We need a six-axis robot arm for our hire fleet. Machine shops take one for a few months to load lathes and presses, then send it back. Every hire means new operators, coolant mist, chips and sooner or later a crash. It has to carry 90 kg, gripper included, at 2,300 mm reach, and serve machines all round it with no dead sector. Half a turn of the base at full reach with full load should take under 2 seconds. It should return to a point within ±0.1 mm.

Customers already have our foundation plates. They have eight M20 anchors, at ±153 / ±205 mm and ±205 / ±153 mm from the centre lines, and two 20 mm locating pins, 12 mm high and 490 mm apart on a diagonal. The grippers fit ISO 9409-1-125-11-M10. The cabinet exists too: 400 V, with six servo outputs that peak at 50, 50, 25, 12, 12 and 12 A. Everything should plug in at the foot. Our fitters move the arm with a small forklift, whose tines are 120 x 45 mm and spread to 800 mm between centres, so keep it under 700 kg. If the base, shoulder or elbow runs into its end of travel at full speed and full load, it must be stopped without counting on the brakes. Whatever is used up in that must be replaceable with hand tools, with the arm still bolted down.

We'll take 400 a year, and I want each one built for no more than €24,000 without the cabinet. The maker is a sand foundry with its own machine shop. It has no gear grinder, and castings have to be sent out for heat treatment.

The designer's answer:

## What 90 kg asks of each axis

A1 to A6 run from the base to the tool. A2 stands 250 mm ahead of A1 and 575 mm up, and A3 is 1,000 mm further on. The forearm lies 140 mm above A3 and runs 1,041 mm to the wrist centre, so the reach is 250 + 1,000 + √(140² + 1,041²) = 2,300 mm. The tool face is 220 mm beyond.

For holding torque I put the load's centre 150 mm ahead of the tool face. The arm beyond A2 is estimated at 236 kg, centred 1 m out. A2 then holds 90 × 9.81 × 2.42 + 236 × 9.81 × 1.0 = 4.45 kN m.

| Axis | Holding, kN m | Drive, rated / peak, kN m | Speed |
|---|---|---|---|
| A1 | none | 3.3 / 7.8 | 135°/s |
| A2 | 4.45 | 4.55 / 11 | 95°/s |
| A3 | 1.8 | 2.0 / 4.5 | 110°/s |
| A4, A5 | 0.35 | 0.42 and 0.41 / 1.1 and 1.0 | 230°/s |
| A6 | none if centred | 0.33 / 0.6 | 320°/s |

A2's rating is 28 N m × 192 × 0.85. A1 turns an estimated 1,045 kg m² at full reach. Its own rotor and gears act like 0.008 × 152² + 0.1 × 35² = 310 more, so 7.8 kN m could give 5.8 rad/s². The cabinet must limit A1 to 4.6, to spare the elbow housing, and half a turn then takes π/2.36 + 2.36/4.6 = 1.8 s.

## A direct shoulder and a one-sided arm

| Choice | Alternative | Why it loses |
|---|---|---|
| Reducer alone carries A2 | Gas-spring counterbalance | At a 200 mm lever it needs 4.45/0.2 = 22 kN, and is one more pressurised part to inspect after each hire |
| One-sided hollow link arm | Fork with a second bearing | The far bearing would take the place of the motor on the axis; the reducer's own bearing pair takes the tilt |
| Motors in the wrist | Motors at the elbow with nested shafts | That needs bevel gears, whose flanks this maker can't grind; the two motors cost about 140 N m at A2 |
| Crushable steel stops | Elastic buffers | For the same energy and stroke a linear spring peaks at twice the force, then throws the arm back |

## Iron as far as the elbow, aluminium beyond

One kilogram at the wrist centre costs 9.81 × 2.05 = 20 N m at A2, where only about 0.1 kN m is left. An iron forearm and wrist body would use that up. So the base, ring, column and link arm are iron, which also suits the blows of the stops, and the castings from the elbow on are aluminium.

At 400 a year sand patterns pay, and metal dies are hard to justify within €24,000. The aluminium castings go out for T6 treatment and the iron ones for stress relief before they are machined. Most machined faces carry 3 mm of stock, and walls that a pattern forms are tapered so that it draws.

| Pieces | Material | Process |
|---|---|---|
| Base, A1 ring, column, link arm | ductile iron | sand cast, milled |
| Elbow housing, forearm, wrist body, swivel head, covers, electronics box and lid | aluminium A356 | sand cast, machined |
| Tool flange | 42CrMo4 | turned, drilled, milled |
| Spur gears | 16MnCr5 | turned, hobbed, case-hardened |
| Guard tubes, idler axles | C45 | turned |
| Gauge bushes | stainless 303 | turned, reamed |
| Drag stop | C45 | milled |
| Stop pads, crush cups, stop covers | S235 | sawn; cups and covers then milled |
| Fork pockets and feet | S235 | sawn tube welded to laser-cut plate |
| Clamp plates, conduit bracket, connector panel | DC01 | laser cut; bracket bent |
| Column clamp, gear lid | aluminium 5052-H32 | laser cut, machined |
| Lid gasket | NBR | die cut |
| Resolver board | FR4 | etched, then populated |

Motors, cycloidal reducers, bearings, seals, plugs and conduit clamps are bought.

## Cables through the turning centres

The 42 mm harness rises through A1 in a tube of 116 mm bore. The A1 motor therefore stands 160 mm off the axis and drives through a 104:24 spur pair. A4 and A5 have 30 mm tubes for the wrist's leads. A4's ±180° twists about 0.8 m of lead, or 225° a metre, against the cable's 360°. Two 48 mm conduits bridge the shoulder and the elbow, and between them the cables lie inside the link arm.

Every spur mesh sits ahead of a reducer, which makes hobbed, unground teeth tolerable. A1's 0.15 mm of backlash becomes 0.15/130/35 × 2,520 = 0.08 mm at the tool face.

The wrist must also hold by friction. The head's twelve M8 screws give 12 × 20 kN × 0.15 × 0.047 m = 1.7 kN m, against A5's peak of 1.0.

## Stopping a run-in

A1 travels ±185°, more than one turn, so a fixed lug and a fixed stop would meet too early. The ring's lug instead drags a loose block 28.5° to either side, onto one of two crush tubes.

| Stop | To absorb | What takes it |
|---|---|---|
| A1 | ½ × (1,115 + 310) × 2.36² = 4.0 kJ | tube 30 × 4 mm; needs a mean of 74 kN over 54 mm |
| A2 rear | ½ × 840 × 1.66² = 1.16 kJ, + 0.41 kJ of rotor + 0.3 kJ of weight = 1.87 kJ | cup of 302 mm² × 460 MPa × 15.5 mm = 2.15 kJ |
| A3 | ½ × 235 × 1.92² = 0.43 kJ, + 0.11 kJ + 0.16 kJ = 0.70 kJ | cup of 141 mm² × 460 MPa × 12.3 mm = 0.8 kJ |

The inertias (with the load's centre 150 mm beyond the tool face), the strokes and the 460 MPa of work-hardened steel are estimates. The table counts what spins in the drives. It takes the motors' torque as off. At peak they would add about 2.4, 0.75 and 0.4 kJ, so the cabinet must cut it before a hit, or the tube and cups must grow. At 120 and 135°/s the rotors of A2 and A3 would run at about 400 rad/s and add ½ × 0.008 × 400² = 0.64 kJ and ½ × 0.002 × 400² = 0.16 kJ. Even with the load's centre at the tool face the cups would then run out of stroke: 2.64 kJ against 2.15, and 0.86 against 0.8. The brief sets no speed for these two axes, so the amplifiers hold them to 95 and 110°/s, where the rotors run at about 320 and 330 rad/s.

For A1's tube, thin-wall folding gives 86 kN and full squashing 137 kN. A 3 mm wall would fold at only 57 kN. At 160°/s the tube would have to take ½ × (1,115 + 310) × 2.79² = 5.5 kJ, a mean of 103 kN, so the amplifier holds A1 to 135°/s. Samples of the tube must be crushed before release, for their peak force too: 137 kN × 0.177 m × 1,115/1,425 = 19 kN m in the arm would load the elbow housing's neck with about 67 × 19/7.8 = 163 MPa, close to its yield. If they peak near 137 kN, the tube needs a groove to start its folds, or the neck a thicker wall.

## Building it and mending it

1. Build the turntable aside from ring, reducer and column. Lower it over the guard tube and screw it on from below.
2. Fit the connector panel, then slide the drag stop in through a notch and close both notches with their covers and pads.
3. Bolt the base down, then add the electronics box and the A1 motor.
4. Hoist on the link arm with both its reducers, then fit the A2 motor.
5. Add the elbow, forearm and wrist as one unit, then the A3 motor.
6. Lead the harness through, plug in, grease A5 and A6, close the covers, fill the other axes with oil, fit the fork pockets, and zero each axis with pins in its gauge bushes.

The A1 pads come out with their covers, on four M8 screws each. The A2 and A3 cups have two screws each. All are reached from outside.

## Check against the brief

| Target | Verdict |
|---|---|
| 90 kg | Not shown: on estimated masses A2 is at 98 % of its rating, and 10 kg more at 1 m would use up the rest. The arm must be weighed, and A2 given a higher ratio if it's over; bearing ratings of the A1 to A3 reducers to be confirmed |
| 2,300 mm reach | Met at the wrist centre (2,300); the tool face reaches 2,520. A forearm of 1,035 mm would miss by 6 mm, and spare A2 only 5 N m of the load |
| No dead sector | Met, ±185° |
| Half turn under 2 s | Not shown: 1.84 s with A1's speed and acceleration limited leaves 0.16 s for soft starts and settling. To be timed; a thicker elbow neck would allow more acceleration |
| ±0.1 mm | To be tested |
| Foundation and tool face | Met for the anchors (±153 / ±205 mm and the reverse) and ISO 9409-1-125-11-M10. The pin holes, 490 mm apart and 15 mm deep, are both round: the buyer must say whether one pin is flatted, or one hole must become a slot |
| Cabinet outputs | Met: 50, 50, 25 and three times 12 A; two sockets and an earth stud at the foot. The buyer must confirm its brake outputs, RS-485 link and 24 V for 10 s after a mains failure |
| Forklift | Met: pockets 150 × 70 mm inside, 660 mm between centres; they must come off before the arm works |
| Under 700 kg | Met, about 600 kg estimated |
| Run-in at full speed | To be tested; by the sums above the tube and cups have about 15 % to spare with the torque off |
| Spent parts changed on site | Met for pads and cups |
| Coolant mist and chips | To be tested; the A1 tube is open at the top, and needs a boot round the harness that isn't in the model yet |
| €24,000 | Not costed, and to be priced part by part before release; served by sand patterns, one motor type for A1 and A2, and one motor, pinion and wheel for all three wrist axes |

Weak spots:

- The stops of A1, A2 and A3 have only about 15 % to spare, on estimated figures, and only while the amplifiers keep to 135, 95 and 110°/s and don't push on.
- After a hard hit the iron castings and the elbow housing need a crack test, the reducers and harness an inspection, and the axes new zeros. That goes beyond hand tools.
- The elbow housing's neck would see an estimated ±67 MPa if A1 reversed with 7.8 kN m in the arm, against about 70 for the casting. That is next to no reserve, and a crack there could drop the forearm with its load. The cabinet must therefore limit A1 to 4.6 rad/s², braking included. This puts at most 1,115 × 4.6 = 5.1 kN m into the arm, which leaves 67 × 5.1/7.8 = 44 MPa. In an emergency stop the amplifiers are off and A1's motor brake slows the arm instead. To stay within the same limit it may give no more than 4.6 × 1,425 × 0.85/152 = 37 N m, which is still to be confirmed for the motor bought.
- A5's polyurethane buffers stop the loaded head only from about half speed. The cabinet must slow A5 near its ends, or they need more stroke.

## Crush stops and elbow neck hold up release

No arm goes out on hire before samples of A1's tube and of the A2 and A3 cups have been crushed, and before the cabinet holds the speed limits of A1, A2 and A3 and the acceleration limit of A1, and cuts the torque at the ends of travel.

design.py (build123d, millimetres) builds the pieces and their assembly, and ends with product, the parts list, where each made piece names the folder of its shop programs. Its other words: bodies: what moves as one, the first standing still; joins: how the copies of a body hold; joints: a tree, each at 0 in the pose drawn; stops: copies that meet at the end of a range; couples: gears, screws, belts and cables; followers: pushed along until they touch; cables: drawn only; order: each copy with the way it comes from, and how far; show: about six seconds of the product at work; stands: false if it is held, hung or bolted down; mounted: what a wall, door or bench holds; slack: loose by nature, but captive; pushed: stays until it is moved on; part_of: the larger machine; yearly: how many are made in a year; spec: the ratings, loads, sizes and flows of such a product; drives: what moves each axis; tools: tool points with their payload. Part 1 of 5:

FILE: design.py
"""Six-axis industrial robot, 90 kg payload, 2300 mm reach."""

import math
from bisect import bisect
from collections import namedtuple
from functools import cache
from itertools import accumulate

from build123d import *


# ---------------------------------------------------------------- axes

SHOULDER_X, SHOULDER_Z = 250, 575  # A1 to A2
LINK_LENGTH = 1000  # A2 to A3
FOREARM_RISE, FOREARM_LENGTH = 140, 1041  # A3 to A4, and along A4 to A5
FLANGE_X = 220  # A5 to the tool face
SWING, LEAN, PITCH = 45, 20, 28

BASE = Location()
COLUMN = Rot(0, 0, SWING - 90)  # x forward, y to the motor side
LINK = COLUMN * Pos(SHOULDER_X, 0, SHOULDER_Z) * Rot(0, -90 - LEAN, 0)  # x from A2 to A3
ARM = LINK * Pos(LINK_LENGTH, 0, 0) * Rot(0, 90 + LEAN - PITCH, 0) * Pos(0, 0, FOREARM_RISE)  # x along A4
WRIST = ARM * Pos(FOREARM_LENGTH, 0, 0)  # at A5
X, Y, Z = Vector(1, 0, 0), Vector(0, 1, 0), Vector(0, 0, 1)

STOCK = 3  # on every machined face of a casting
DRAFT = 1.5  # degrees; that of the walls which cores form is left off
LEAD_IN = 1  # chamfer at the mouth of every seat
PLAY = 0.04  # off the diameter of a small pilot
RECESS = 5  # how deep a reducer's carrier sits in its casting
DOWEL_SLOT = 2  # the recess centres the carrier, so its dowel only clocks it, in a radial slot this much longer than the dowel is thick

# size: pitch, clearance hole, head diameter, key, counterbore
METRIC = {3: (0.5, 3.4, 5.5, 2.5, 6.5), 4: (0.7, 4.5, 7, 3, 8), 5: (0.8, 5.5, 8.5, 4, 11), 6: (1, 6.6, 10, 5, 11), 8: (1.25, 9, 13, 6, 15),
          10: (1.5, 11, 16, 8, 18), 12: (1.75, 13.5, 18, 10, 20), 16: (2, 17.5, 24, 14, 26), 20: (2.5, 22, 30, 17, 40)}

# ---------------------------------------------------------------- drives

Circle_ = namedtuple("BoltCircle", "r count size length")
# A reducer's z runs from the face that its case is screwed to, toward its carrier.
# A5's twelve M8 10.9, at 20 kN each, hold 1700 N m by friction and press the aluminium under their washers with 146 MPa.
Reducer = namedtuple("Reducer", "band_r band_h body_r carrier_r face back_r back_h case_screws carrier_screws dowel cord bore input_d ratio kg")
A1 = Reducer(198, 37, 168, 150, 112, 0, 0, Circle_(184, 16, 12, 45), Circle_(122, 20, 12, 45), 10, 3, 129, 150, 35, 64)
A2 = Reducer(183, 42, 160, 142, 92, 155, 38, Circle_(172, 30, 12, 60), Circle_(126, 20, 12, 45), 10, 3, 0, 60, 192, 66)
A3 = Reducer(135, 42, 115, 100, 63, 110, 35, Circle_(125, 24, 10, 60), Circle_(88, 16, 10, 45), 6, 3, 0, 42, 171, 27)
A4 = Reducer(93, 52, 80, 66, 65, 78, 16, Circle_(87, 32, 6, 65), Circle_(50, 12, 8, 30), 6, 1.5, 38, 50, 37, 10)
A5 = Reducer(85, 41, 72, 58, 55, 70, 12, Circle_(79, 24, 6, 50), Circle_(47, 12, 8, 30), 6, 1.5, 38, 50, 37, 7)
A6 = Reducer(80, 47, 69, 55, 59, 66, 14, Circle_(74.5, 28, 5, 60), Circle_(47.5, 16, 6, 16), 5, 1.5, 38, 50, 30, 6)
ON_WASHERS, WASHERS = (A3, A4, A5), {6: (6.4, 12, 1.6), 8: (8.4, 16, 1.6), 10: (10.5, 20, 2)}  # the carriers that hold aluminium; ISO 7089, 300 HV

# A motor's z runs from its flange along its shaft.
Motor = namedtuple("Motor", "side corner_r plate pilot pilot_h screws length cap_d cap_h shaft shaft_h key cord kg")
MAIN_MOTOR = Motor(180, 114, 20, 114.3, 4, Circle_(100, 4, 12, 35), 225, 140, 35, 35, 60, 10, 3, 25)
ELBOW_MOTOR = Motor(126, 76, 12, 110, 3.5, Circle_(65, 4, 8, 25), 246, 100, 30, 24, 50, 8, 1.5, 13)
WRIST_MOTOR = Motor(80, 52, 8, 70, 3, Circle_(45, 4, 6, 20), 130, 76, 20, 14, 35, 5, 1.5, 3.6)

A1_MODULE, A1_PINION, A1_WHEEL, A1_FACE = 2.5, 24, 104, 24
MODULE, PINION, IDLER, WHEEL, FACE = 1.25, 24, 70, 88, 14  # the spur gears of all three wrist axes
# Of every mesh. The pilots' float of 0.105, 0.06 between two set-ups and 0.03 of run-out take 0.14 of it at worst.
BACKLASH = 0.15  # it is 0.08 at full reach in A1, and 0.05 at the flange in A5
A1_CENTRES = A1_MODULE * (A1_PINION + A1_WHEEL) / 2
CENTRES = MODULE * (PINION + WHEEL) / 2
A1_WHEEL_SCREWS, WHEEL_SCREWS = Circle_(84, 8, 8, 35), Circle_(28, 6, 4, 20)
A1_WHEEL_BORE, WHEEL_BORE = 145, 44

LIMITS = {"A1": (-185, 185), "A2": (-175, 60), "A3": (-120, 165), "A4": (-180, 180), "A5": (-125, 125), "A6": (-350, 350)}
OVERRUN = {"A1": 1.5, "A2": 1, "A3": 1, "A5": 1.5}
# The stops of A1, A2 and A3 are normalised steel, and fold up under a run-in at full speed and load. They are changed after any hit
Buffer, Pad = namedtuple("Buffer", "d h stud length"), namedtuple("Pad", "length width h plate screw pitch d bore head")
A1_PAD_L, A1_PAD_D, A1_PAD_WALL = 80, 30, 4  # a seamless tube, struck on its end
A2_PAD, A3_PAD = Pad(80, 40, 40, 4, 6, 56, 28, 20, 8), Pad(56, 20, 30, 4, 4, 36, 18, 12, 5)  # a cup, mouth down, on a foot plate
A5_BUFFER = Buffer(25, 16, 6, 10)  # polyurethane
GAUGE_D, GAUGE_L, GAUGE_HEAD_D, GAUGE_HEAD, GAUGE_BORE = 10.03, 10, 15, 3, 5  # the bushes by which the axes are zeroed
BUSH_BORE = GAUGE_BORE + 0.02  # reamed F7, as a jig bush is: pressed in, it closes to H7

# ---------------------------------------------------------------- base and A1

BASE_TOP, BASE_ROOF, BASE_WALL = 180, 149, 12
BASE_HALF, BASE_CORNER_R, FOOT_TOP, PAD_H, PAD_FROM = 242, 290, 36, 8, 116
# height, half width, fullness of the section
BASE_BELL = [(20, 240, 3.9), (46, 239, 3.7), (72, 228, 2.9), (95, 217, 2.5), (119, 211, 2.25), (142, 206, 2.1), (BASE_TOP + STOCK, 199, 2)]
BOLT_NICHE, BOLT_SEAT, FLOOR_BOLT = 221, 25, (153, 205)
LOCATOR_R, LOCATOR_D, LOCATOR_DEPTH = 245, 20, 15  # H7, under two feet, for the foundation's two locating pins, one round and one flatted
DRAIN_Z, DRAIN_R = 151, 141  # the plug, and the port in the A1 carrier that it drains
PANEL_Y, PANEL_W, PANEL_H, PANEL_Z, PANEL_T = 290, 210, 128, 86, 6  # connector panel
PANEL_SCREWS = [(x, z) for x in (-96, 0, 96) for z in (-55, 55)]
RING_BOTTOM, RING_TOP, RING_R, RING_NECK_R, RING_BOSS_Z = 182, 282, 223, 199, 218
RING_SCREWS = Circle_(209, 16, 12, 90)
A1_TUBE_D, A1_TUBE_BORE, A1_TUBE_TOP = 125, 116, 370
TUBE_COLLAR = 4
# A1 turns more than once round: the ring's lug runs in a track of the base, and drags a block along a deeper slot onto one of two pads
TRACK, TRACK_Z, DRAG_SLOT, DRAG_Z, DRAG_PLAY = (165, 192), 164, (156, 192), 109, 0.5  # radii and floors, all milled
RING_LUG_R, RING_LUG_HALF, DRAG_HALF = (170, 190), 10.5, 11.5  # half the degrees that the lug and the block span
# Each pad's folds spread into the hollow of its cover. The cover is screwed down at both ends
STOP_COVER_X, STOP_COVER_H, STOP_COVER_T, STOP_HOLLOW = (-24, 102), 70, 8, 22  # from the pad's face; the height, the wall and the hollow's depth
STOP_MID = DRAG_PLAY + STOP_COVER_H / 2  # above the slot's floor
STOP_COVER_SCREWS = [(x, j * 14.5, seat) for x, seat in ((-12, STOP_HOLLOW), (91, 0)) for j in (-1, 1)]  # along, off the middle, and the seat beyond the slot
STOP_PAD_SCREW = 70  # from the pad's face; it only holds the pad, whose far end bears on the base
A1_GAUGE_AT, A1_GAUGE_R, A1_GAUGE_Z = 150, 206, 171  # degrees from the front

# ---------------------------------------------------------------- column and A2

COLUMN_RIM, DECK_Z, CHAMBER_Z = 334, 372, 340
A1_WHEEL_Z = 300
A1_MOTOR_AT, A1_MOTOR_Z = 150, 434  # degrees from the front
DRUM_R, DRUM_Y, DRUM_WALL, DRUM_RIM = 172, 65, 25, 20
DRUM_EDGE = [(140, 320), (172, 400), (172, 480), (154, 575), (135, 750)]  # y, z of the drum's open side
LEDGE_Z, CLAMP_AT, CLAMP_Z, CLAMP_TURN = 413, (-80, -167), 432, 55
BOX_AT, BOX_L, BOX_W, BOX_Z, BOX_H, LID_H, BOX_WALL = (-278, -46), 150, 120, 472, 72, 20, 5
EARTH_X, POST_AT = (-298, -276, -254), (-120, -51, 520)
POCKET_X, LUG_Y, POCKET_Z, POCKET_W, POCKET_H, POCKET_WALL = (-142, 166), 235, 336, 160, 80, 5
POCKET_WINDOW = (-100, 62)
FOOT_T, FOOT_SCREW_X, FOOT_SCREW_Z = 15, 73.5, 306
RIM_SCOOP_D, RIM_SCOOP_AXIS = 420, [(290, -85, 528), (370, -85, 464)]  # clears the link arm's flank with A2's front buffer crushed

# ---------------------------------------------------------------- link arm

HUB2_Y, HUB3_Y, LINK_WALL = -22, -85, 10
HUB2_R, HUB3_R, FLANK_R, LINK_TAPER, LINK_CROWN_R, LINK_EDGE_R = 194, 154, 1800, 6.5, 500, 8  # the plan at y = 0, and how it narrows outward
LINK_OUTER = [(-215, 72), (-114, 155), (0, 198), (190, 240), (430, 281), (580, 289), (790, 273), (985, 228), (1165, 163)]  # along, outward
LINK_INNER = [(-215, 36), (0, 48), (170, 66), (357, 103), (532, 125), (740, 136), (888, 129), (1000, 121), (1165, 116)]
# half of each cable pocket's plan, and its floor
LOWER_POCKET, LOWER_FLOOR = [(202, 50, 14), (66, 138, 220), (-50, 152)], [(-51, 188), (50, 133), (206, 84)]
UPPER_POCKET, UPPER_FLOOR = [(832, 48, 14), (990, 112, 150), (1084, 96, 30)], [(1090, 193), (980, 178), (828, 142)]
LINK_CLAMPS = [(178, -229, 1), (856, -248, -1)]  # along, the plate's seat, the way into the link
CLAMP_REACH, PLATE_SCREW_Z, PLATE_T = 43, 30, 6
LINK_BOSS_X, LINK_BOSS_Z, LINK_BOSS_Y = (428, 556), 63.5, -296
LINK_PADS = [(269, -251, -1), (752, -277, 1)]  # along, face, the way that the round side points
STOP_LUG, STOP_LUG_Y, STOP_LUG_R = (128, -160), (-60, -84), 30  # it meets A2's front buffer
REAR_BUFFER_AT = (22, -100, 408)  # on the column, under a heel of the link's rear flank
HEEL_HALF, HEEL_GUSSET = (20, 18), [(-28, 14), (26, 14), (26, 85)]  # the gusset lies inside, between flank and inner wall
HUB2_RIM_R, A2_GAUGE_AT, A2_GAUGE_Y = 181, 96, -35  # degrees from the link's length
A3_GAUGE_R, A3_GAUGE_AT = 177, (-49, 63)  # degrees on the link arm and on the elbow housing
LINK_EYE = [(40, -120), (124, -160, 18), (138, -122, 18), (112, -60)]  # from A3; it holds a gauge bush, and its flanks meet A3's buffers
A3_STOP_Y, A3_STOP_LEVER = -109, 141
A3_ROOM_R, A3_ROOT_R, A3_ROOT_FILLET, A3_ROOT_SPAN = 146, 180, 8, (125, 195)  # the room round A3's reducer, and the root of the buffers' wall

# ---------------------------------------------------------------- elbow housing and forearm, along A4

ELBOW_R, ELBOW_Y, ELBOW_MOTOR_Y, ELBOW_RIM_Y = 137, -27, 3, 45
TUBE_R, HOUSING_BACK, HOUSING_FRONT, WALL = 95, 40, 410, 9
A4_MOTOR_AT, A4_MOTOR_X, BULKHEAD, BULGE_R, HATCH_R = 30, 350, 12, 74, 57
HATCH_SCREWS = Circle_(65.5, 6, 5, 16)
ELBOW_POCKET_R, ELBOW_POCKET_FILLET = 100, 10  # inside the hub's rim, round the A3 motor
INNER_RIM_R, BACK_WALL = 140, 24  # the rim goes on inside the tube, into its back wall
HATCH_CLEAR, RIM_GAP_Y = 2, 8  # behind that wall the rim gives way to the cover
RIM_RAMP = [(-14, RIM_GAP_Y, 80), (HOUSING_BACK - STOCK, 32, 24)]  # and runs out without a notch
RIM_RIB_AT, RIM_RIB_R, RIM_RIB_H, RIM_RIB_FILLET = 67.5, 15, 6, 12  # backs it there, between two of the carrier's screws
HUB_GUSSET = [(-50, -18), (HOUSING_BACK + 4, -30), (HOUSING_BACK + 4, 60)]  # from the hub to the back wall
SHOULDER_Y = -40  # where the squared back corner ends, beside the gusset
LEDGE_Y, BRACKET_Z, BRACKET_X, BRACKET_T = -116, 0, 328, 3
BRACKET_WEB_X, BRACKET_KNEE_Y, BRACKET_BEND, BRACKET_EAR = 314, -230, 20, 27  # the web's outer face, its end, and from there to the clamp
SLOT_AT, SLOT_W, SLOT_H, SLOT_R = (250, -98, 10), 32, 22, 6  # where the wrist's leads enter
GLAND_W, GLAND_H, GLAND_T, GLAND_SCREW_Z = 46, 48, 6, 19  # the frame that grips them there
CLIP_AT = (275, -76, -75)
FOREARM_R, FOREARM_BORE, FOREARM_END, FOREARM_FLANGE, SCOOP_R, SCOOP_FROM, SCOOP_ANGLE = 93, 120, 678, 16, 76, 518, 78
WRIST_SCREWS, WRIST_PILOT = Circle_(85, 24, 6, 30), 130  # twenty, at 10 kN each, hold 2400 N m by friction and press the aluminium under their washers with 127 MPa
SEAT_DISC, SEAT_DISC_W, SEAT_DISC_R, SEAT_SWEEP = 50, 6, 102, 26  # the disc cutter that faces their seats, its way round, and the degrees that it runs to each side in a scoop
FOREARM_CLIP_X, FOREARM_CLIP_Y = 646, (61, 91.4)  # the clip of the wrist's leads: its seat in the bore, and its screw's head
GUARD_D, GUARD_BORE, GUARD_WAY = 36, 30, 34  # cable tubes in A4 and A5, and the castings' holes beyond them
TUBE_SEAL = (50, 7)  # the diameter and width of their seals

# ---------------------------------------------------------------- wrist, from A5

WRIST_BACK, WRIST_FRONT, FORK_Y, FORK_R, GEAR_FLOOR, GEAR_COVER_Y = FOREARM_END - FOREARM_LENGTH, -168, 74, 86, 88, 122
# along, near side, far side, half height, fullness near and far
WRIST_ROWS = [(WRIST_BACK - STOCK, 95, 95, 95, 2, 2), (-345, 96, 97, 95, 2, 2), (-326, 101, 103, 93, 2.2, 2.2), (-312, 119, 112, 91, 2.8, 2.5), (-294, 132, 128, 89, 3.2, 2.9), (-268, 137, 146, 88, 3.3, 3.4),
              (-225, 138, 151, 89, 3.2, 4.8), (-160, 136, 150, FORK_R, 2.9, 5), (-80, 136, 150, FORK_R, 3, 5.5)]
GEAR_Y, SHIM = FORK_Y + 20, 1
BEARING_BORE, BEARING_D, BEARING_W, BEARING_MID = 15, 35, 11, 21.4  # 6202
BEARING_Y = GEAR_Y + (FACE - BEARING_W) / 2  # each idler's bearing lies in the middle of the teeth
# A lid shuts the A5 gears off from the cables, which run between it and the gear cover
# Its ears are screwed down on milled seats, so the rebate's depth alone sets the gasket's squeeze, and it lies clear below the cover's face.
GEAR_LID_T, GEAR_LID_RIM, GEAR_LID_SUNK, GASKET_T, GASKET_SQUEEZE, CABLE_ROOM = 8, 5.5, 0.5, 2, 0.4, 20
GEAR_LID_Y = GEAR_COVER_Y - GEAR_LID_SUNK - GEAR_LID_T
REBATE_Y = GEAR_LID_Y - GASKET_T + GASKET_SQUEEZE
# No ear and no screw of the cover notches the arm's rails where they bend most, between the crook and the reducer
GEAR_LID_EARS, EAR_D = [(x, side * z) for x, z in ((-180, 67.5), (-44, 69), (4, 69)) for side in (-1, 1)] + [(73, 0), (-278.5, 0)], 16
LID_CLIP_AT, COUPLING_CLIPS_AT = (-72, 18), [(-142, -16), (-142, 16)]  # on the lid: the screws of the clips for A6's leads, and for its two couplings
IDLER_X = [-MODULE * (WHEEL + IDLER) / 2, -MODULE * (WHEEL + 3 * IDLER) / 2]
A5_MOTOR_X = IDLER_X[1] - MODULE * (IDLER + PINION) / 2
CAP_Y, CAP_ROOM = -100, 21
CAP_SCREWS = [(-284, z) for z in (-50, 50)]
GEAR_COVER_SCREWS = [(x, z) for x in (-200, -66, -20) for z in (-70, 70)] + [(64, z) for z in (-36, 36)] + [(-274, z) for z in (-36, 36)]
CHIMNEY, CHIMNEY_D = (-236, 58), 30  # A6's power lead passes above the gears and its resolver lead below, plugs and all
A5_STOP_R, A5_STOP_W, A5_STOP_Y, A5_LUG_HALF = 101, 26, 60, 36  # the head's lug spans twice A5_LUG_HALF degrees
A5_SQUEEZED, CROOK_GAP = LIMITS["A5"][1] + OVERRUN["A5"] + math.degrees(A5_BUFFER.h / 2 / A5_STOP_R), 4  # with a buffer squeezed by half, A6's reducer stands so far off the crook
HEAD_Y, HEAD_FRONT, A6_MOTOR_X, HEAD_WALL = 24, 149, 84, 8
HEAD_ROWS = [(-141, 112, 0, 46, 3.4, 2.6), (-135, 123, 10, 62, 3.8, 2.8), (-119, 130, 17, 74, 4.2, 3), (-85, 133, 21, 80, 4.2, 3.4), (-20, 133, 22, 82, 4, 4.4), (35, 132, 24, 83, 3.6, 5),
             (65, 131, 44, 82, 3.4, 4), (90, 126, 65, 80, 3.2, 2.8), (120, 105, 73, 79, 2.6, 2.2), (HEAD_FRONT + STOCK, 79, 79, 79, 2, 2)]
HEAD_JOINT_AT, HEAD_JOINT_SLOPE = (90, -114), 25  # the cover's joint face
HEAD_CLIP_AT = (-82, -10, 51)  # the screw of the clip for A6's leads
# The ridges along the crowns of the head cover and the motor cap: along, half width, crest
HEAD_RIDGE, CAP_RIDGE = [(-116, 2, 130), (-85, 5, 134), (-20, 5, 134), (35, 5, 133), (65, 5, 132), (84, 2, 127)], [(-262, 2, 137), (-245, 5, 139), (-225, 5, 139), (-200, 2, 137)]
HEAD_COVER_SCREWS = [(s, z) for s, half in ((-18, 53), (-80, 62), (-154, 63)) for z in (-half, half)]  # down the slope, across
# ISO 9409-1-125-11-M10
FLANGE_D, FLANGE_T, FLANGE_RECESS, FLANGE_RECESS_H, FLANGE_PCD, FLANGE_DOWEL = 160, 17, 80, 8, 125, 10

CONDUIT_D, CLAMP_W, CLAMP_T, CLAMP_H, CLAMP_SCREW_Z, CLAMP_AXIS = 48, 84, 22, 56, 34, 28
CLAMP_BORE = CONDUIT_D - 1  # every clamp squeezes its conduit
HARNESS_D, HARNESS_REACH = 42, 34  # the bundle in A1, and from a harness clamp's screw to its middle
LOWER_GRIP_AT, UPPER_GRIP_AT = (-HARNESS_REACH, 160, DRAG_Z - BASE_WALL - 6), (-56, -60, 478)  # those screws, in the base and on the column

# ---------------------------------------------------------------- forms


def spot(at, along, x=None):
    """A place whose z points along."""
    along = Vector(along)
    return Plane(at, x_dir=x or (X if abs(along.X) < 0.5 else Y if abs(along.Y) < 0.5 else Z), z_dir=along).location


def point(place, *p):
    return (place * Pos(*p)).position


def way(place, *v):
    return point(place, *v) - place.position


def polar(r, degrees):
    return r * math.cos(math.radians(degrees)), r * math.sin(math.radians(degrees))


def circle_of(screws, z=0):
    return [(*polar(screws.r, (k + 0.5) * 360 / screws.count), z) for k in range(screws.count)]


def rod(d, start, end, end_d=None):
    start, end = Vector(start), Vector(end)
    at, length = Plane(start, z_dir=end - start), (end - start).length
    return Solid.make_cone(d / 2, end_d / 2, length, at) if end_d else Solid.make_cylinder(d / 2, length, at)


def block(x0, x1, y0, y1, z0, z1, r=0, about=None):
    """A box; r rounds all its edges, or those along one axis."""
    box = Solid.make_box(x1 - x0, y1 - y0, z1 - z0, Plane((x0, y0, z0)))
    return box.fillet(r, box.edges().filter_by(about) if about else box.edges()) if r else box


def outline(corners, plane=Plane.XY):
    """A face from corners (u, v) or (u, v, radius)."""
    face = Face(Wire.make_polygon([c[:2] for c in corners]))
    for u, v, r in (c for c in corners if len(c) == 3):
        face = face.fillet_2d(r, [face.vertices().sort_by_distance((u, v, 0))[0]])
    return plane * face


def spun(corners, degrees=360):
    """Corners (radius, z) turned about z."""
    return Solid.revolve(outline(corners, Plane.XZ), degrees, Axis.Z)


def ring(bore, d, z0, z1):
    return spun([(bore / 2, z0), (d / 2, z0), (d / 2, z1), (bore / 2, z1)])


def prism_y(corners, y0, y1):
    """Corners (x, z) drawn from y0 to y1."""
    return Solid.extrude(outline(corners, Plane.XZ.offset(-y0)), Y * (y1 - y0))


def prism_z(corners, z0, z1):
    return Solid.extrude(outline(corners, Plane.XY.offset(z0)), Z * (z1 - z0))


def section(x, y0, y1, z0, z1, upper, lower, mid):
    """An outline across X, widest at mid. upper, lower: 2 an ellipse, 3 full, 6 nearly square."""
    y, half, edges = (y0 + y1) / 2, (y1 - y0) / 2, []
    for high, power in ((z1 - mid, upper), (z0 - mid, lower)):
        turns = [k * math.pi / 400 for k in range(401)]
        rise = [abs(math.sin(t)) ** (2 / power) if 0 < k < 400 else 0 for k, t in enumerate(turns)]
        fine = [Vector(x, y + half * math.copysign(abs(math.cos(t)) ** (2 / power), math.cos(t)), mid + high * r) for t, r in zip(turns, rise)]
        run = [0, *accumulate((b - a).length for a, b in zip(fine, fine[1:]))]
        spots = [(bisect(run, s := run[-1] * k / 14) - 1, s) for k in range(1, 14)]
        points = [fine[0], *(fine[i] + (fine[i + 1] - fine[i]) * ((s - run[i]) / (run[i + 1] - run[i])) for i, s in spots), fine[-1]]
        ways = [Vector(0, 0, sign * high).normalized() * (run[-1] / 14) for sign in (1, -1)]
        edges.append(Edge.make_spline(points, ways, parameters=list(range(15)), scale=False))
    return Wire(edges)


def even(rows, count):
    """Rows at even steps, on curves that pass through the given ones and never overshoot them."""
    steps = [math.hypot(b[0] - a[0], max(abs(v - u) for u, v in zip(a[1:5], b[1:5]))) for a, b in zip(rows, rows[1:])]
    rates = [[(v - u) / h for u, v in zip(a, b)] for a, b, h in zip(rows, rows[1:], steps)]
    slopes = [rates[0], *([2 * p * q / (p + q) if p * q > 0 else 0 for p, q in zip(a, b)] for a, b in zip(rates, rates[1:])), rates[-1]]
    for i in range(count):
        s, k = i * sum(steps) / (count - 1), 0
        while k < len(steps) - 1 and s > steps[k]:
            s, k = s - steps[k], k + 1
        t, h = s / steps[k], steps[k]
        yield [(1 + 2 * t) * (1 - t) ** 2 * a + t * (1 - t) ** 2 * h * p + t * t * (3 - 2 * t) * b + t * t * (t - 1) * h * q for a, b, p, q in zip(rows[k], rows[k + 1], slopes[k], slopes[k + 1])]


def skin(rows, count, at):
    """A smooth solid through rows (x, y0, y1, z0, z1, upper, lower, mid)."""
    return Solid.make_loft([at * section(*row) for row in even(rows, count)])


UPWARD = Plane((0, 0, 0), x_dir=Z, z_dir=Y)  # rows along z
OUTWARD = Plane((0, 0, 0), x_dir=X, z_dir=-Y)  # rows along x, their upper side toward -y


def sector(r0, r1, start, end, z0, z1):
    """Part of a ring about z, between two angles."""
    return Rot(0, 0, start) * spun([(r0, z0), (r1, z0), (r1, z1), (r0, z1)], end - start)


def fan(r0, r1, half):
    """Part of a flat ring about z, so many degrees to each side of x."""
    return sector(r0, r1, -half, half, 0, 1).faces().sort_by(Axis.Z)[0]


def ridge(rows):
    """A low rib along the crown of a skin, on its side toward -y."""
    return skin([(x, -half, half, crest - 5, crest, 2, 2, crest - 2.5) for x, half, crest in rows], 12, OUTWARD)


def about_y(x, z, degrees):
    """A place on an axis along y, whose x points so many degrees from the piece's x toward its z."""
    return Pos(x, 0, z) * Rot(0, -degrees, 0)


def blend(part, r, *bodies):
    """Adds bodies to the part that is being built, with a fillet where they meet it."""
    add(bodies)
    fillet(part.edges(Select.NEW), r)


def involute(module, teeth):
    """The outline of a 20 degree spur gear, with a tooth on +x."""
    r = module * teeth / 2
    base, tip, root = r * math.cos(math.radians(20)), r + module, r - 1.25 * module
    foot = root + 0.12 * module
    start = max(base, foot)
    roll = lambda radius: math.tan(math.acos(base / radius)) - math.acos(base / radius)
    half = lambda radius: math.degrees((math.pi * module - BACKLASH) / 2 / (2 * r) + roll(r) - roll(radius))
    flank = lambda at, side: [Vector(polar(q, at + side * half(q))) for q in (start + (tip - start) * (k / 5) ** 1.5 for k in range(6))]
    edges = []
    for k in range(teeth):
        at, after = k * 360 / teeth, (k + 1) * 360 / teeth
        up, down = flank(at, -1), flank(at, 1)
        gap = [polar(foot, at + half(start)), polar(root, (at + after) / 2), polar(foot, after - half(start))]
        edges += [Edge.make_spline(up), Edge.make_line(up[-1], down[-1]), Edge.make_spline(down[::-1]), Edge.make_three_point_arc(*gap)]
        if start > foot:
            edges += [Edge.make_line(down[0], gap[0]), Edge.make_line(gap[2], flank(after, -1)[0])]
    return Face(Wire(edges))


# ---------------------------------------------------------------- machined features

# Each starts at a finished face and runs along into the metal; above: how far the metal may stand over that face.
Seat = namedtuple("Seat", "at along d depth lead above", defaults=(0, 0, STOCK + 1))
DRILL_POINT, HSS_POINT, FLAT = 140, 118, 180
TAP_LEAD = 2  # pitches of thread beyond a screw's tip
Hole = namedtuple("Hole", "at along d depth size thread reamed point above sink", defaults=(0, 0, False, DRILL_POINT, 1, 0))
Slot = namedtuple("Slot", "at along width length depth")  # its length lies along the x of spot(at, along)
SUNK_HEAD, SUNK_BY = 2.24, 0.2  # ISO 10642: its head in diameters, and how far that lies below the face


def bore(at, along, d, depth):
    return Seat(Vector(at), Vector(along), d, depth, LEAD_IN)


def face(at, along, d, above=STOCK + 1):
    return Seat(Vector(at), Vector(along), d, 0, 0, above)


def pilot(d):
    """What goes into a milled seat of d: smaller by more than the two can stray."""
    return d - round(0.05 + 0.0003 * d, 2)


def tapped(at, along, size, thread, through=False, above=1, pitch=0):
    pitch = pitch or METRIC[size][0]
    return Hole(Vector(at), Vector(along), round(size - pitch + 0.01, 1), thread + (3.5 if through else 2.5) * pitch, size, thread + 2 * pitch * through, above=above)


def drilled(at, along, d, depth, above=1):
    return Hole(Vector(at), Vector(along), d, depth, above=above)


def reamed(at, along, d, depth, above=1):
    return Hole(Vector(at), Vector(along), d, depth, reamed=True, point=HSS_POINT, above=above)


def spot_face(at, along, d, above):
    """A counterbore whose floor lies at at."""
    return Hole(Vector(at), Vector(along), d, 0, point=FLAT, above=above)


def well(at, along, d, above):
    """Drilled as far as at, where nothing bears."""
    return Hole(Vector(at), Vector(along), d, 0, point=HSS_POINT, above=above)


def screw_hole(at, along, size, grip, above=0):
    """A clearance hole under a head that bears at at, counterbored if metal stands above it."""
    _, clear, _, _, sink = METRIC[size]
    return [spot_face(at, along, sink, above)] * bool(above) + [drilled(at, along, clear, grip + 1)]


def countersunk(at, along, size, grip):
    return Hole(Vector(at), Vector(along), METRIC[size][1], grip + 1, above=0, sink=round(SUNK_HEAD * size + 2 * SUNK_BY, 2))


def pattern(place, screws, z, sign, feature, *sizes, **more):
    """The feature at each screw of a circle on place, running along its z (sign 1) or against it."""
    found = [feature(point(place, p), way(place, 0, 0, sign), *sizes, **more) for p in circle_of(screws, z)]
    return [h for f in found for h in (f if isinstance(f, list) else [f])]


def slot_plan(width, length):
    with BuildSketch() as plan:
        SlotOverall(length, width)
    return plan.face()


@cache
def cutter(kind, *sizes):
    if kind is Slot:
        width, length, depth = sizes
        return Solid.extrude(Pos(0, 0, -1) * slot_plan(width, length), Z * (depth + 1))
    if kind is Seat:
        d, depth, lead, above = sizes
        side = [(d / 2 + lead, -above), (d / 2 + lead, 0), (d / 2, lead), (d / 2, depth)] if lead else [(d / 2, -above), (d / 2, depth)]
        return spun([(0, -above), *side, (0, depth)])
    d, depth, size, thread, _, angle, above, sink = sizes
    mouth = [(size / 2, -above), (size / 2, thread), (d / 2, thread)] if size else [(sink / 2, 0), (d / 2, (sink - d) / 2)] if sink else [(d / 2, -above)]
    return spun([(0, -above), *mouth, (d / 2, depth), (0, depth + d / 2 * math.tan(math.radians(FLAT - angle) / 2))])


def cutters(features):
    return [spot(f.at, f.along) * cutter(type(f), *f[2:]) for f in features]


def machined(blank, *operations):
    """The blank, less the seats and holes of each operation."""
    with BuildPart() as part:
        add(blank)
        for features in operations:
            add(cutters(features), mode=Mode.SUBTRACT)
    return part.part


def dowel_slot(place, reducer):
    return Slot(point(place, reducer.carrier_screws.r, 0, reducer.face), way(place, 0, 0, 1), reducer.dowel + PLAY, reducer.dowel + DOWEL_SLOT, reducer.dowel + 0.5)


def slot_start(slot):
    """The hole that a slot is milled out of."""
    return Hole(slot.at, slot.along, round(slot.width) - 0.5, slot.depth, point=HSS_POINT)


def carrier_seat(place, reducer, grip, above=0):
    """What a casting needs to be screwed to a reducer's carrier: the recess, the screw holes and the start of the dowel's slot."""
    screws, inward = reducer.carrier_screws, way(place, 0, 0, 1)
    recess = [bore(point(place, 0, 0, reducer.face - RECESS), inward, 2 * reducer.carrier_r, RECESS)]
    holes = pattern(place, screws, reducer.face, 1, drilled, METRIC[screws.size][1], grip + STOCK + 1)
    dowel = [slot_start(dowel_slot(place, reducer))]
    sink = WASHERS[screws.size][1] + 1 if reducer in ON_WASHERS else METRIC[screws.size][4]
    seats = pattern(place, screws, reducer.face + grip, -1, spot_face, sink, above) if above else []
    return recess, holes + dowel, seats


def case_seat(place, reducer, depth, through=False):
    """What a casting needs to take a reducer's case: the face, the pilot bore and the threads."""
    screws, inward = reducer.case_screws, way(place, 0, 0, -1)
    thread = screws.length - reducer.band_h + max(2, TAP_LEAD * METRIC[screws.size][0])
    seats = [face(place.position, inward, 2 * reducer.band_r + 4), bore(place.position, inward, 2 * reducer.back_r, depth)]
    return seats, pattern(place, screws, 0, -1, tapped, screws.size, depth if through else thread, through)


def motor_seat(place, motor, wall, face_d=0, through=False):
    screws, inward = motor.screws, way(place, 0, 0, 1)
    seats = [face(place.position, inward, face_d or 2 * motor.corner_r + 2), bore(place.position, inward, motor.pilot, wall)]
    return seats, pattern(place, screws, 0, 1, tapped, screws.size, through or screws.length - motor.plate + TAP_LEAD * METRIC[screws.size][0], bool(through))


def gauge_hole(place, depth=11):
    return reamed(place.position, way(place, 0, 0, -1), 10, depth)


def buffer_hole(place, buffer):
    return tapped(place.position, way(place, 0, 0, -1), buffer.stud, buffer.length + TAP_LEAD * METRIC[buffer.stud][0])


PAD_SCREW_L = 16


def pad_holes(place, pad):
    return [tapped(point(place, i * pad.pitch / 2, 0, 0), way(place, 0, 0, -1), pad.screw, PAD_SCREW_L - pad.plate + TAP_LEAD * METRIC[pad.screw][0]) for i in (-1, 1)]


def earth_boss(place):
    """Cast proud, so that its face is milled to bare metal."""
    return place * rod(14, (0, 0, STOCK), (0, 0, -12), 18)


def earth_holes(place):
    return [spot_face(place.position, way(place, 0, 0, -1), 18, STOCK + 1), tapped(place.position, way(place, 0, 0, -1), 6, 12)]


def plug_seat(place, above=6):
    """Cored, for the collar of a screw plug."""
    return place * rod(26, (0, 0, 0), (0, 0, above), 26 + above / 5)


PLUG_PITCH = 1.5  # DIN 908 M16 x 1.5


def plug_hole(place, depth):
    return [tapped(place.position, way(place, 0, 0, -1), 16, 15, pitch=PLUG_PITCH), drilled(place.position, way(place, 0, 0, -1), 10, depth)]


# ---------------------------------------------------------------- where the drives sit, each in its casting's frame

A1_AT = spot((0, 0, BASE_TOP - RECESS + A1.face), -Z)  # in the column, and in the base
A1_MOTOR = spot((*polar(A1_CENTRES, A1_MOTOR_AT), A1_MOTOR_Z), -Z, (*polar(1, A1_MOTOR_AT - 90), 0))
A2_AT = spot((SHOULDER_X, HUB2_Y, SHOULDER_Z), Y)
A2_IN_LINK = spot((0, HUB2_Y, 0), Y)
A2_MOTOR = spot((SHOULDER_X, DRUM_Y + DRUM_WALL, SHOULDER_Z), -Y, -X)
A3_IN_LINK = spot((LINK_LENGTH, HUB3_Y, 0), Y)
A3_AT = spot((0, HUB3_Y, -FOREARM_RISE), Y)
A3_MOTOR = spot((0, ELBOW_MOTOR_Y, -FOREARM_RISE), -Y, X)
A4_AT = spot((HOUSING_FRONT, 0, 0), X)
A4_MOTOR = spot((A4_MOTOR_X, *polar(CENTRES, A4_MOTOR_AT)), X, (0, *polar(1, A4_MOTOR_AT + 180)))
A5_AT = spot((0, FORK_Y, 0), -Y)
A5_MOTOR = spot((A5_MOTOR_X, FORK_Y, 0), Y, -X)
A6_AT = spot((HEAD_FRONT, 0, 0), X)
A6_MOTOR = spot((A6_MOTOR_X, -CENTRES, 0), X, Y)
HEAD_JOINT = spot((*HEAD_JOINT_AT, 0), (*polar(1, -90 - HEAD_JOINT_SLOPE), 0), (*polar(1, -HEAD_JOINT_SLOPE), 0))  # z out of the head

# ---------------------------------------------------------------- base

FLOOR_BOLTS = [(i * a, j * b) for a, b in (FLOOR_BOLT, FLOOR_BOLT[::-1]) for i in (-1, 1) for j in (-1, 1)]
JACK_HOLES = [polar(275, 45 + 90 * k) for k in range(4)]  # it is held by these for milling
PANEL = spot((0, PANEL_Y, PANEL_Z), Y)
BASE_PLUG = spot((0, -204, DRAIN_Z), -Y)
BASE_GAUGE = Rot(0, 0, A1_GAUGE_AT) * spot((0, -A1_GAUGE_R, A1_GAUGE_Z), -Y)
DRAG_WAY = LIMITS["A1"][1] + OVERRUN["A1"] + RING_LUG_HALF + DRAG_HALF - 180  # degrees from the rear, to each side
# At each end of the block's way, on the slot's floor: x runs on from the block's face, y up, and z outward (side 1) or inward.
NOTCHES = {side: Rot(0, 0, side * (DRAG_WAY + DRAG_HALF)) * spot((0, 0, DRAG_Z), Y * side, X * -side) for side in (-1, 1)}
NOTCH_CORNER, NOTCH_OUT = 10, (122, 236)  # the mill's corner; how far on and outward the notch runs out


def in_notch(side, along, out, up=0):
    return point(NOTCHES[side], along, up, side * out)

def drag_slot(stock=0):
    """Its plan. It ends in two notches that are open outward: the pads lie there, and the block goes in and out by them."""
    inner, outer, near, end, (far, out) = DRAG_SLOT[0] + stock, DRAG_SLOT[1] - stock, stock - 1, A1_PAD_L - stock, NOTCH_OUT
    seat, back = DRAG_SLOT[1] + stock, STOP_COVER_X[0] - NOTCH_CORNER + stock
    corners = [(near, math.sqrt(outer**2 - near**2)), (near, seat + STOP_HOLLOW), (back, seat + STOP_HOLLOW), (back, out), (far, out), (far, seat), (end, seat), (end, math.sqrt(inner**2 - end**2))]
    left, right = ([in_notch(side, *c) for c in corners] for side in (1, -1))
    with BuildSketch() as plan:
        with BuildLine():
            for notch in (left, right):
                Polyline(*[(p.X, p.Y) for p in notch])
            for k, r in ((0, outer), (-1, inner)):
                ThreePointArc((left[k].X, left[k].Y), (0, r), (right[k].X, right[k].Y))
        make_face()
        fillet([plan.vertices().sort_by_distance((p.X, p.Y, 0))[0] for notch in (left, right) for p in (notch[2], notch[-1])], NOTCH_CORNER)
    return plan.face()


def cast_slot():
    """The slot and the track as they are cast, with stock and draft."""
    top = BASE_TOP + STOCK + 1
    stock = lambda z: STOCK + (top - z) * math.tan(math.radians(DRAFT))
    with BuildPart() as room:
        loft([Pos(0, 0, z) * drag_slot(stock(z)) for z in (DRAG_Z + STOCK, top)], ruled=True)
        levels = (TRACK_Z + STOCK, top)
        add(spun([(TRACK[0] + stock(z), z) for z in levels] + [(TRACK[1] - 1 - stock(z), z) for z in levels[::-1]]))
    return room.part


@cache
def base_casting():
    bell = lambda wall: [(z, wall - a, a - wall, wall - a, a - wall, n, n, 0) for z, a, n in BASE_BELL]
    niches = lambda inset, z: [Rot(0, 0, 45 + 90 * k) * prism_y([(BOLT_NICHE - inset, z, 6), (400, z), (400, 300), (BOLT_NICHE - inset - 7, 300)], -200, 200) for k in range(4)]
    with BuildPart() as room:
        add(skin([(-10, *bell(BASE_WALL)[0][1:]), *bell(BASE_WALL)], 14, UPWARD))
        add([*niches(BASE_WALL, -30), block(-300, 300, -300, 300, BASE_ROOF, 300)], mode=Mode.SUBTRACT)
        add(rod(30, (0, -215, DRAIN_Z), (0, -131, DRAIN_Z)), mode=Mode.SUBTRACT)  # the oil gallery's rib
        add(spun([(142, BASE_ROOF + 1), (158, BASE_ROOF - 6), (260, BASE_ROOF - 6), (260, BASE_ROOF + 1)]), mode=Mode.SUBTRACT)  # the roof is thicker under the track
        add(sector(DRAG_SLOT[0] - BASE_WALL, 260, 12, 168, DRAG_Z - BASE_WALL, BASE_ROOF + 1), mode=Mode.SUBTRACT)  # the tub under the slot
    with BuildPart() as part:
        with BuildSketch(Plane.XY.offset(-STOCK)) as foot:
            Rectangle(2 * BASE_HALF, 2 * BASE_HALF)
            Circle(BASE_CORNER_R, mode=Mode.INTERSECT)
            fillet(foot.vertices(), 60)
        extrude(amount=FOOT_TOP + STOCK, taper=DRAFT)
        add([block(-PAD_FROM, PAD_FROM, -300, 300, -10, PAD_H), block(-300, 300, -PAD_FROM, PAD_FROM, -10, PAD_H)], mode=Mode.SUBTRACT)
        add(skin(bell(0), 14, UPWARD))
        add(rod(124, (0, -177, FOOT_TOP - 12), (0, -162, BASE_TOP - 8), 78))  # the rib down the front
        with BuildSketch(Plane.XY.offset(60)):  # the pads' abutments and the seats of their covers
            back, far = STOP_COVER_X[0] - 4, STOP_COVER_X[1] + 4
            for side in NOTCHES:
                Polygon(*[(p.X, p.Y) for p in (in_notch(side, *c) for c in ((back, 180), (60, 150), (far, 150), (far, 202), (30, 202), (30, 226), (back, 226))[::-side])], align=None)
        extrude(amount=BASE_TOP + STOCK - 60, taper=DRAFT)
        add(niches(0, BOLT_SEAT + 2), mode=Mode.SUBTRACT)
        blend(part, 2, block(-PANEL_W / 2, PANEL_W / 2, 120, PANEL_Y, PANEL_Z - PANEL_H / 2, PANEL_Z + PANEL_H / 2, 8, Axis.Y))  # connector housing
        add(room.part, mode=Mode.SUBTRACT)
        add([block(-86, 86, y, PANEL_Y + 1, PANEL_Z - 45, z, 10, Axis.Y) for y, z in ((100, DRAG_Z - BASE_WALL), (DRAG_SLOT[1] + 16, PANEL_Z + 45))], mode=Mode.SUBTRACT)
        add(rod(22, LOWER_GRIP_AT, (*LOWER_GRIP_AT[:2], DRAG_Z - BASE_WALL + 1), 24))  # the harness clamp's boss
        add(BASE_GAUGE * block(-12, 12, -32, BASE_TOP + STOCK - A1_GAUGE_Z, -12, 0, 3, Axis.Z))  # the boss of A1's gauge
        add([rod(A1_TUBE_D - 2 * STOCK, (0, 0, 100), (0, 0, 200)), plug_seat(BASE_PLUG, 14)], mode=Mode.SUBTRACT)
        add(cast_slot(), mode=Mode.SUBTRACT)
    return part.part


BASE_RECESS, BASE_SCREW_HOLES, BASE_SCREW_SEATS = carrier_seat(A1_AT, A1, 24, 5)
BASE_DOWEL_SLOT = dowel_slot(A1_AT, A1)
BASE_SEATS = BASE_RECESS + [Seat(Vector(0, 0, BASE_TOP - RECESS), -Z, A1_TUBE_D + 16, TUBE_COLLAR), bore((0, 0, BASE_TOP - RECESS - TUBE_COLLAR), -Z, A1_TUBE_D, 23)]
BASE_PADS, BASE_RIM = [face((*polar(245, 45 + 90 * k), 0), Z, 190) for k in range(4)], face((0, 0, BASE_TOP), -Z, 450)
BASE_LOCATORS = [reamed((*polar(LOCATOR_R, a), 0), Z, LOCATOR_D, LOCATOR_DEPTH) for a in (45, 225)]
BASE_CLAMPING = [h for p in JACK_HOLES for h in (well((*p, 7), Z, 15, 11), tapped((*p, BOLT_SEAT + 2), -Z, 8, 20, True))]
BASE_FLOOR_HOLES = [h for p in FLOOR_BOLTS for h in screw_hole((*p, BOLT_SEAT), -Z, 20, BOLT_SEAT + STOCK, 3)]
BASE_JIG = BASE_FLOOR_HOLES + [tapped(point(PANEL, *p, 0), -Y, 6, 15) for p in PANEL_SCREWS]
BASE_JIG += plug_hole(BASE_PLUG, 66) + [drilled((0, -DRAIN_R, BASE_TOP), -Z, 6, BASE_TOP - DRAIN_Z - 2), tapped(LOWER_GRIP_AT, Z, 6, 12), gauge_hole(BASE_GAUGE, 17)]
BASE_JIG += [tapped(in_notch(side, along, DRAG_SLOT[1] + seat, STOP_MID + up), way(notch, 0, 0, -side), 8, 15) for side, notch in NOTCHES.items() for along, up, seat in STOP_COVER_SCREWS]


def make_base():
    with BuildPart() as part:
        add(base_casting())
        extrude(Pos(0, 0, DRAG_Z) * drag_slot(), BASE_TOP, dir=Z, mode=Mode.SUBTRACT)
        add(ring(2 * TRACK[0], 2 * TRACK[1], TRACK_Z, BASE_TOP + 2 * STOCK), mode=Mode.SUBTRACT)
    drills = [h._replace(d=h.d - 0.5, depth=h.depth + 0.5) for h in BASE_LOCATORS]
    return machined(part.part, [BASE_RIM], BASE_SEATS + BASE_PADS + [BASE_DOWEL_SLOT], drills, BASE_CLAMPING + BASE_LOCATORS + BASE_SCREW_HOLES + BASE_SCREW_SEATS + BASE_JIG)


# ---------------------------------------------------------------- A1 ring

RING_CLAMP_HOLES = [polar(211, 90 * k) for k in range(4)]  # it is held by these for milling
RING_DOWEL, RING_CORD = (*polar(211, 135), RING_TOP), 2  # clocks the column; the O-ring in the column's chamfer
RING_SHELF, RING_BORE_R = A1_AT.position.Z - A1.band_h, A1.body_r + 1.5
RING_LUG_H = RING_BOTTOM - TRACK_Z - 2


@cache
def ring_casting():
    with BuildPart() as part:
        with BuildSketch(Plane.XZ):
            Polygon((RING_BORE_R, RING_BOTTOM - STOCK), (RING_NECK_R - 1, RING_BOTTOM - STOCK), (RING_NECK_R, 234), (RING_R - 0.8, 247), (RING_R, RING_TOP + STOCK),
                    (A1.band_r - STOCK, RING_TOP + STOCK), (A1.band_r - STOCK, RING_SHELF + STOCK), (RING_BORE_R, RING_SHELF + STOCK), align=None)
        revolve(axis=Axis.Z)
        with BuildSketch(Plane.XY.offset(250)):
            with PolarLocations(204, RING_SCREWS.count, 180 / RING_SCREWS.count):
                RectangleRounded(34, 31, 9)
        extrude(amount=RING_BOSS_Z - 1.5 - 250, taper=DRAFT)
        lug = fan(RING_LUG_R[0], RING_LUG_R[1] + STOCK, RING_LUG_HALF + math.degrees(STOCK / RING_LUG_R[0]))  # A1's stop lug
        extrude(Pos(0, 0, RING_BOTTOM - STOCK) * lug, RING_LUG_H, dir=-Z, taper=DRAFT)
    return part.part


RING_SEATS = [face((0, 0, RING_TOP), -Z, 2 * RING_R + 4), Seat(Vector(0, 0, RING_TOP), -Z, 2 * A1.band_r, RING_TOP - RING_SHELF, LEAD_IN / 2)]
RING_HOLES = pattern(BASE, A1.case_screws, RING_SHELF, -1, tapped, 12, 24) + pattern(BASE, RING_SCREWS, RING_TOP, -1, drilled, 13.5, RING_TOP - RING_BOSS_Z + 1)
RING_HOLES += [reamed(RING_DOWEL, -Z, 10, 10)]
RING_SCREW_SEATS = pattern(BASE, RING_SCREWS, RING_BOSS_Z, 1, spot_face, 24, RING_BOSS_Z - RING_BOTTOM + 1)  # they flute the neck
RING_CLAMPING = [h for p in RING_CLAMP_HOLES for h in (well((*p, RING_TOP - 8), -Z, 16, 12), drilled((*p, RING_TOP - 8), -Z, 6.6, 40))]
RING_JIG = [reamed((RING_LUG_R[1], 0, A1_GAUGE_Z), -X, GAUGE_BORE, 8)]


def make_a1_ring():
    low, below = RING_BOTTOM - RING_LUG_H, RING_BOTTOM - 2 * RING_LUG_H
    with BuildPart() as part:
        add(ring_casting())
        add(sector(A1.carrier_r, RING_R, RING_LUG_HALF, 360 - RING_LUG_HALF, below, RING_BOTTOM), mode=Mode.SUBTRACT)
        add(spun([(0, below), (RING_R, below), (RING_R, RING_BOTTOM), (RING_LUG_R[1], RING_BOTTOM), (RING_LUG_R[1], low), (0, low)]), mode=Mode.SUBTRACT)
    return machined(part.part, RING_SEATS, RING_CLAMPING + RING_HOLES + RING_SCREW_SEATS + RING_JIG)


# ---------------------------------------------------------------- column

BOX = Pos(*BOX_AT, BOX_Z)
BOX_FEET = [(-50, -44), (-50, 44), (50, -44), (50, 8)]
COLUMN_EARTHS = [spot((x, BOX_AT[1] - BOX_W / 2 + 12, BOX_Z - 12), -Y, (0.6, 0, -0.8)) for x in EARTH_X]
SADDLE_SEAT = Pos(*CLAMP_AT, CLAMP_Z - CLAMP_BORE / 2) * Rot(0, 0, -CLAMP_TURN)  # x along the conduit
SADDLE_PAD_X, SADDLE_PAD_Y, COLUMN_CLAMP_SCREWS = 24, (-58, 68), (-44, 44)
TOWER_R = MAIN_MOTOR.corner_r + 2
COLUMN_LUG_HOLES = [(i * 128, j * 222) for i in (-1, 1) for j in (-1, 1)]  # it is held by these for milling
BUFFER_HOLES = [(186, DRUM_Y, 362), (227, DRUM_Y, 375)]  # for a stop that shortens A2's travel
COLUMN_PLUG = spot((*polar(204, -94), 350), (*polar(1, -94), 0.7))
DRUM_POST = about_y(SHOULDER_X, SHOULDER_Z, A2_GAUGE_AT + 90)
DRUM_GAUGE = DRUM_POST * spot((206, A2_GAUGE_Y, 0), X)
# The link arm on the column at each end of its travel, and the seats of the buffers that it meets there
A2_STOPS = [about_y(SHOULDER_X, SHOULDER_Z, -limit - side * OVERRUN["A2"]) for side, limit in zip((-1, 1), LIMITS["A2"])]
A2_BUFFERS = [spot(REAR_BUFFER_AT, Z), spot(point(A2_STOPS[1], STOP_LUG[0], sum(STOP_LUG_Y) / 2, STOP_LUG[1]) - X * (STOP_LUG_R + A2_PAD.h), X)]
PINION_BEARING, PINION_BEARING_Z = (50, 80, 16), 348  # 6010: bore, diameter, width
PINION_WAY, TOWER_FLOOR = PINION_BEARING[1] - 2 * STOCK, PINION_BEARING_Z + PINION_BEARING[2]


@cache
def column_casting():
    motor_x, motor_y, _ = A1_MOTOR.position
    drum = lambda inset: [(SHOULDER_X + u, SHOULDER_Z + v) for u, v in (polar(DRUM_R - inset, a) for a in (-48, 50, 140))]

    def drum_face(inset, y):
        front, top, back = drum(inset)
        toe, heel = (176 - inset / 2, 326 + inset * 1.6), (-15 + inset * 1.4, 326 + inset * 1.6)
        edges = [Edge.make_three_point_arc(front, top, back), *Wire.make_polygon([back, (heel[0], 512 - inset / 2), heel, toe, (toe[0] + 30, toe[1] + 2), front], close=False).edges()]
        return Plane.XZ.offset(-y) * Face(Wire(edges))

    with BuildPart() as shell:
        extrude(drum_face(0, DRUM_Y), 160, dir=Y)
        with BuildSketch(Plane.YZ.offset(-100)):
            with BuildLine():
                Spline(*DRUM_EDGE)
                Polyline(DRUM_EDGE[-1], (300, 750), (300, 300), (DRUM_EDGE[0][0] - 10, 300), DRUM_EDGE[0])
            make_face()
        extrude(amount=600, mode=Mode.SUBTRACT)
        extrude(drum_face(DRUM_RIM, DRUM_Y + DRUM_WALL + STOCK), 200, dir=Y, mode=Mode.SUBTRACT)
    with BuildPart() as part:
        add(spun([(0, RING_TOP - STOCK), (RING_R, RING_TOP - STOCK), (RING_R, COLUMN_RIM, 8), (160, DECK_Z, 40), (0, DECK_Z)]))
        add(rod(476, (SHOULDER_X, DRUM_Y - 5, SHOULDER_Z), (SHOULDER_X, STOP_LUG_Y[1] - 4, SHOULDER_Z)), mode=Mode.SUBTRACT)  # the hollow in which the stop lug swings
        add(rod(RIM_SCOOP_D, *RIM_SCOOP_AXIS), mode=Mode.SUBTRACT)
        blend(part, 3, shell.part)
        blend(part, 6, block(-118, 74, -130, 80, 340, LEDGE_Z, 10))
        add(block(-104, 60, -96, 62, 362, LEDGE_Z + 20, 10), mode=Mode.SUBTRACT)
        add(SADDLE_SEAT * block(-SADDLE_PAD_X, SADDLE_PAD_X, *SADDLE_PAD_Y, -25, 0, 5))  # carries the conduit's clamp
        add(SADDLE_SEAT * block(-SADDLE_PAD_X - 2, SADDLE_PAD_X, 0, SADDLE_PAD_Y[1] + 12, 0, 20, 7, Axis.Z), mode=Mode.SUBTRACT)  # lets its foot into the ledge
        add(prism_y([(-110, 356), (-126, 400), (-122, 490, 40), (-45, 562, 50), (4, 556, 20), (24, 470, 100), (62, 400), (62, 356)], -70, -60))  # the harness's guard
        add(rod(30, (*POST_AT[:2], 400), POST_AT, 24))  # the post of the signal leads' clip
        add(block(90, 139, -24, 70, 330, 394, 14))
        half_l, half_w = A2_PAD.length / 2, A2_PAD.width / 2
        add([b * block(-half_l - 1, half_l + 1, -half_w - 1, half_w + 1, -depth, 0, 5, Axis.Z) for b, depth in zip(A2_BUFFERS, (50, 40))])  # carry A2's buffers
        add([b * block(-half_l - 3, half_l + 3, -half_w - 3, half_w + 3, 0, A2_PAD.h + 15, 4, Axis.Z) for b in A2_BUFFERS], mode=Mode.SUBTRACT)
        blend(part, 4, DRUM_POST * prism_y([(194, -14, 4), (206, -14, 4), (206, 14, 4), (194, 14, 4)], A2_GAUGE_Y - 11, DRUM_Y + 2))  # the post of A2's gauge
        # the A1 motor's tower
        add(rod(128, (motor_x, motor_y, 300), (motor_x, motor_y, 410), 150))
        add(A1_MOTOR * (block(-92, 92, -92, 92, -STOCK, 30) & rod(2 * TOWER_R, (0, 0, -10), (0, 0, 40))))
        # the shelf of the electronics box
        add(block(-268, -170, -78, -14, 300, BOX_Z - 10, 8))
        add(BOX * block(-46, 46, -46, 50, -22, -2, 3))
        add([BOX * block(x - 15, x + 15, -62, 62, -15, 0, 4) for x in (-50, 50)])
        add(A1_MOTOR * rod(2 * TOWER_R + 10, (0, 0, -STOCK), (0, 0, -50)), mode=Mode.SUBTRACT)  # clears the motor's flange
        add(block(-60, 60, 180, RING_R - 10, 320, 354, 4))  # the vises grip here
        # the lugs of the fork pockets
        blend(part, 4, *[block(a, b, -LUG_Y, LUG_Y, FOOT_SCREW_Z - 13, FOOT_SCREW_Z + 13, 6, Axis.Z) for a, b in ((-142, -52), (52, 142))])
        add([COLUMN_PLUG * rod(38, (0, 0, -25), (0, 0, 1)), *map(earth_boss, COLUMN_EARTHS)])
        # gear chamber and passages
        add(spun([(0, 270), (A1.band_r - STOCK, 270), (A1.band_r - STOCK, 318, 8), (150, CHAMBER_Z, 10), (0, CHAMBER_Z)]), mode=Mode.SUBTRACT)
        add(spun([(0, 330), (72, 330), (72, CHAMBER_Z + 9), (65, CHAMBER_Z + 9), (65, 420), (0, 420)]), mode=Mode.SUBTRACT)
        add(Pos(motor_x, motor_y) * spun([(0, 296), (PINION_WAY / 2, 296), (PINION_WAY / 2, TOWER_FLOOR), (54, TOWER_FLOOR, 4), (54, 450), (0, 450)]), mode=Mode.SUBTRACT)
        add(rod(MAIN_MOTOR.pilot - 2 * STOCK, (SHOULDER_X, 50, SHOULDER_Z), (SHOULDER_X, 110, SHOULDER_Z)), mode=Mode.SUBTRACT)
        add([block(-280, -232, -64, -28, 290, 400, 6), block(-280, -184, -65, -27, 360, BOX_Z - 26, 6), plug_seat(COLUMN_PLUG)], mode=Mode.SUBTRACT)
    return part.part


COLUMN_FOOT_SEATS = [face((0, 0, RING_TOP), Z, 2 * RING_R + 4), Seat(Vector(0, 0, RING_TOP), Z, 2 * A1.band_r, 8, 1.35 * RING_CORD), bore((0, 0, CHAMBER_Z), Z, 150, 12)]
COLUMN_FOOT_HOLES = pattern(BASE, RING_SCREWS, RING_TOP, 1, tapped, 12, 29) + [reamed(RING_DOWEL, Z, 10, 10.5)]
TOWER_SEATS, TOWER_HOLES = motor_seat(A1_MOTOR, MAIN_MOTOR, 12, 2 * TOWER_R + 4)
TOWER_SEATS += [Seat(point(A1_MOTOR, 0, 0, A1_MOTOR_Z - TOWER_FLOOR), -Z, PINION_BEARING[1], PINION_BEARING[2] + 2, LEAD_IN)]
DRUM_RECESS, DRUM_SCREW_HOLES, _ = carrier_seat(A2_AT, A2, DRUM_WALL - RECESS)
DRUM_DOWEL_SLOT = dowel_slot(A2_AT, A2)
DRUM_SEATS, DRUM_MOTOR_HOLES = motor_seat(A2_MOTOR, MAIN_MOTOR, DRUM_WALL - RECESS, 2 * 138, DRUM_WALL - RECESS)
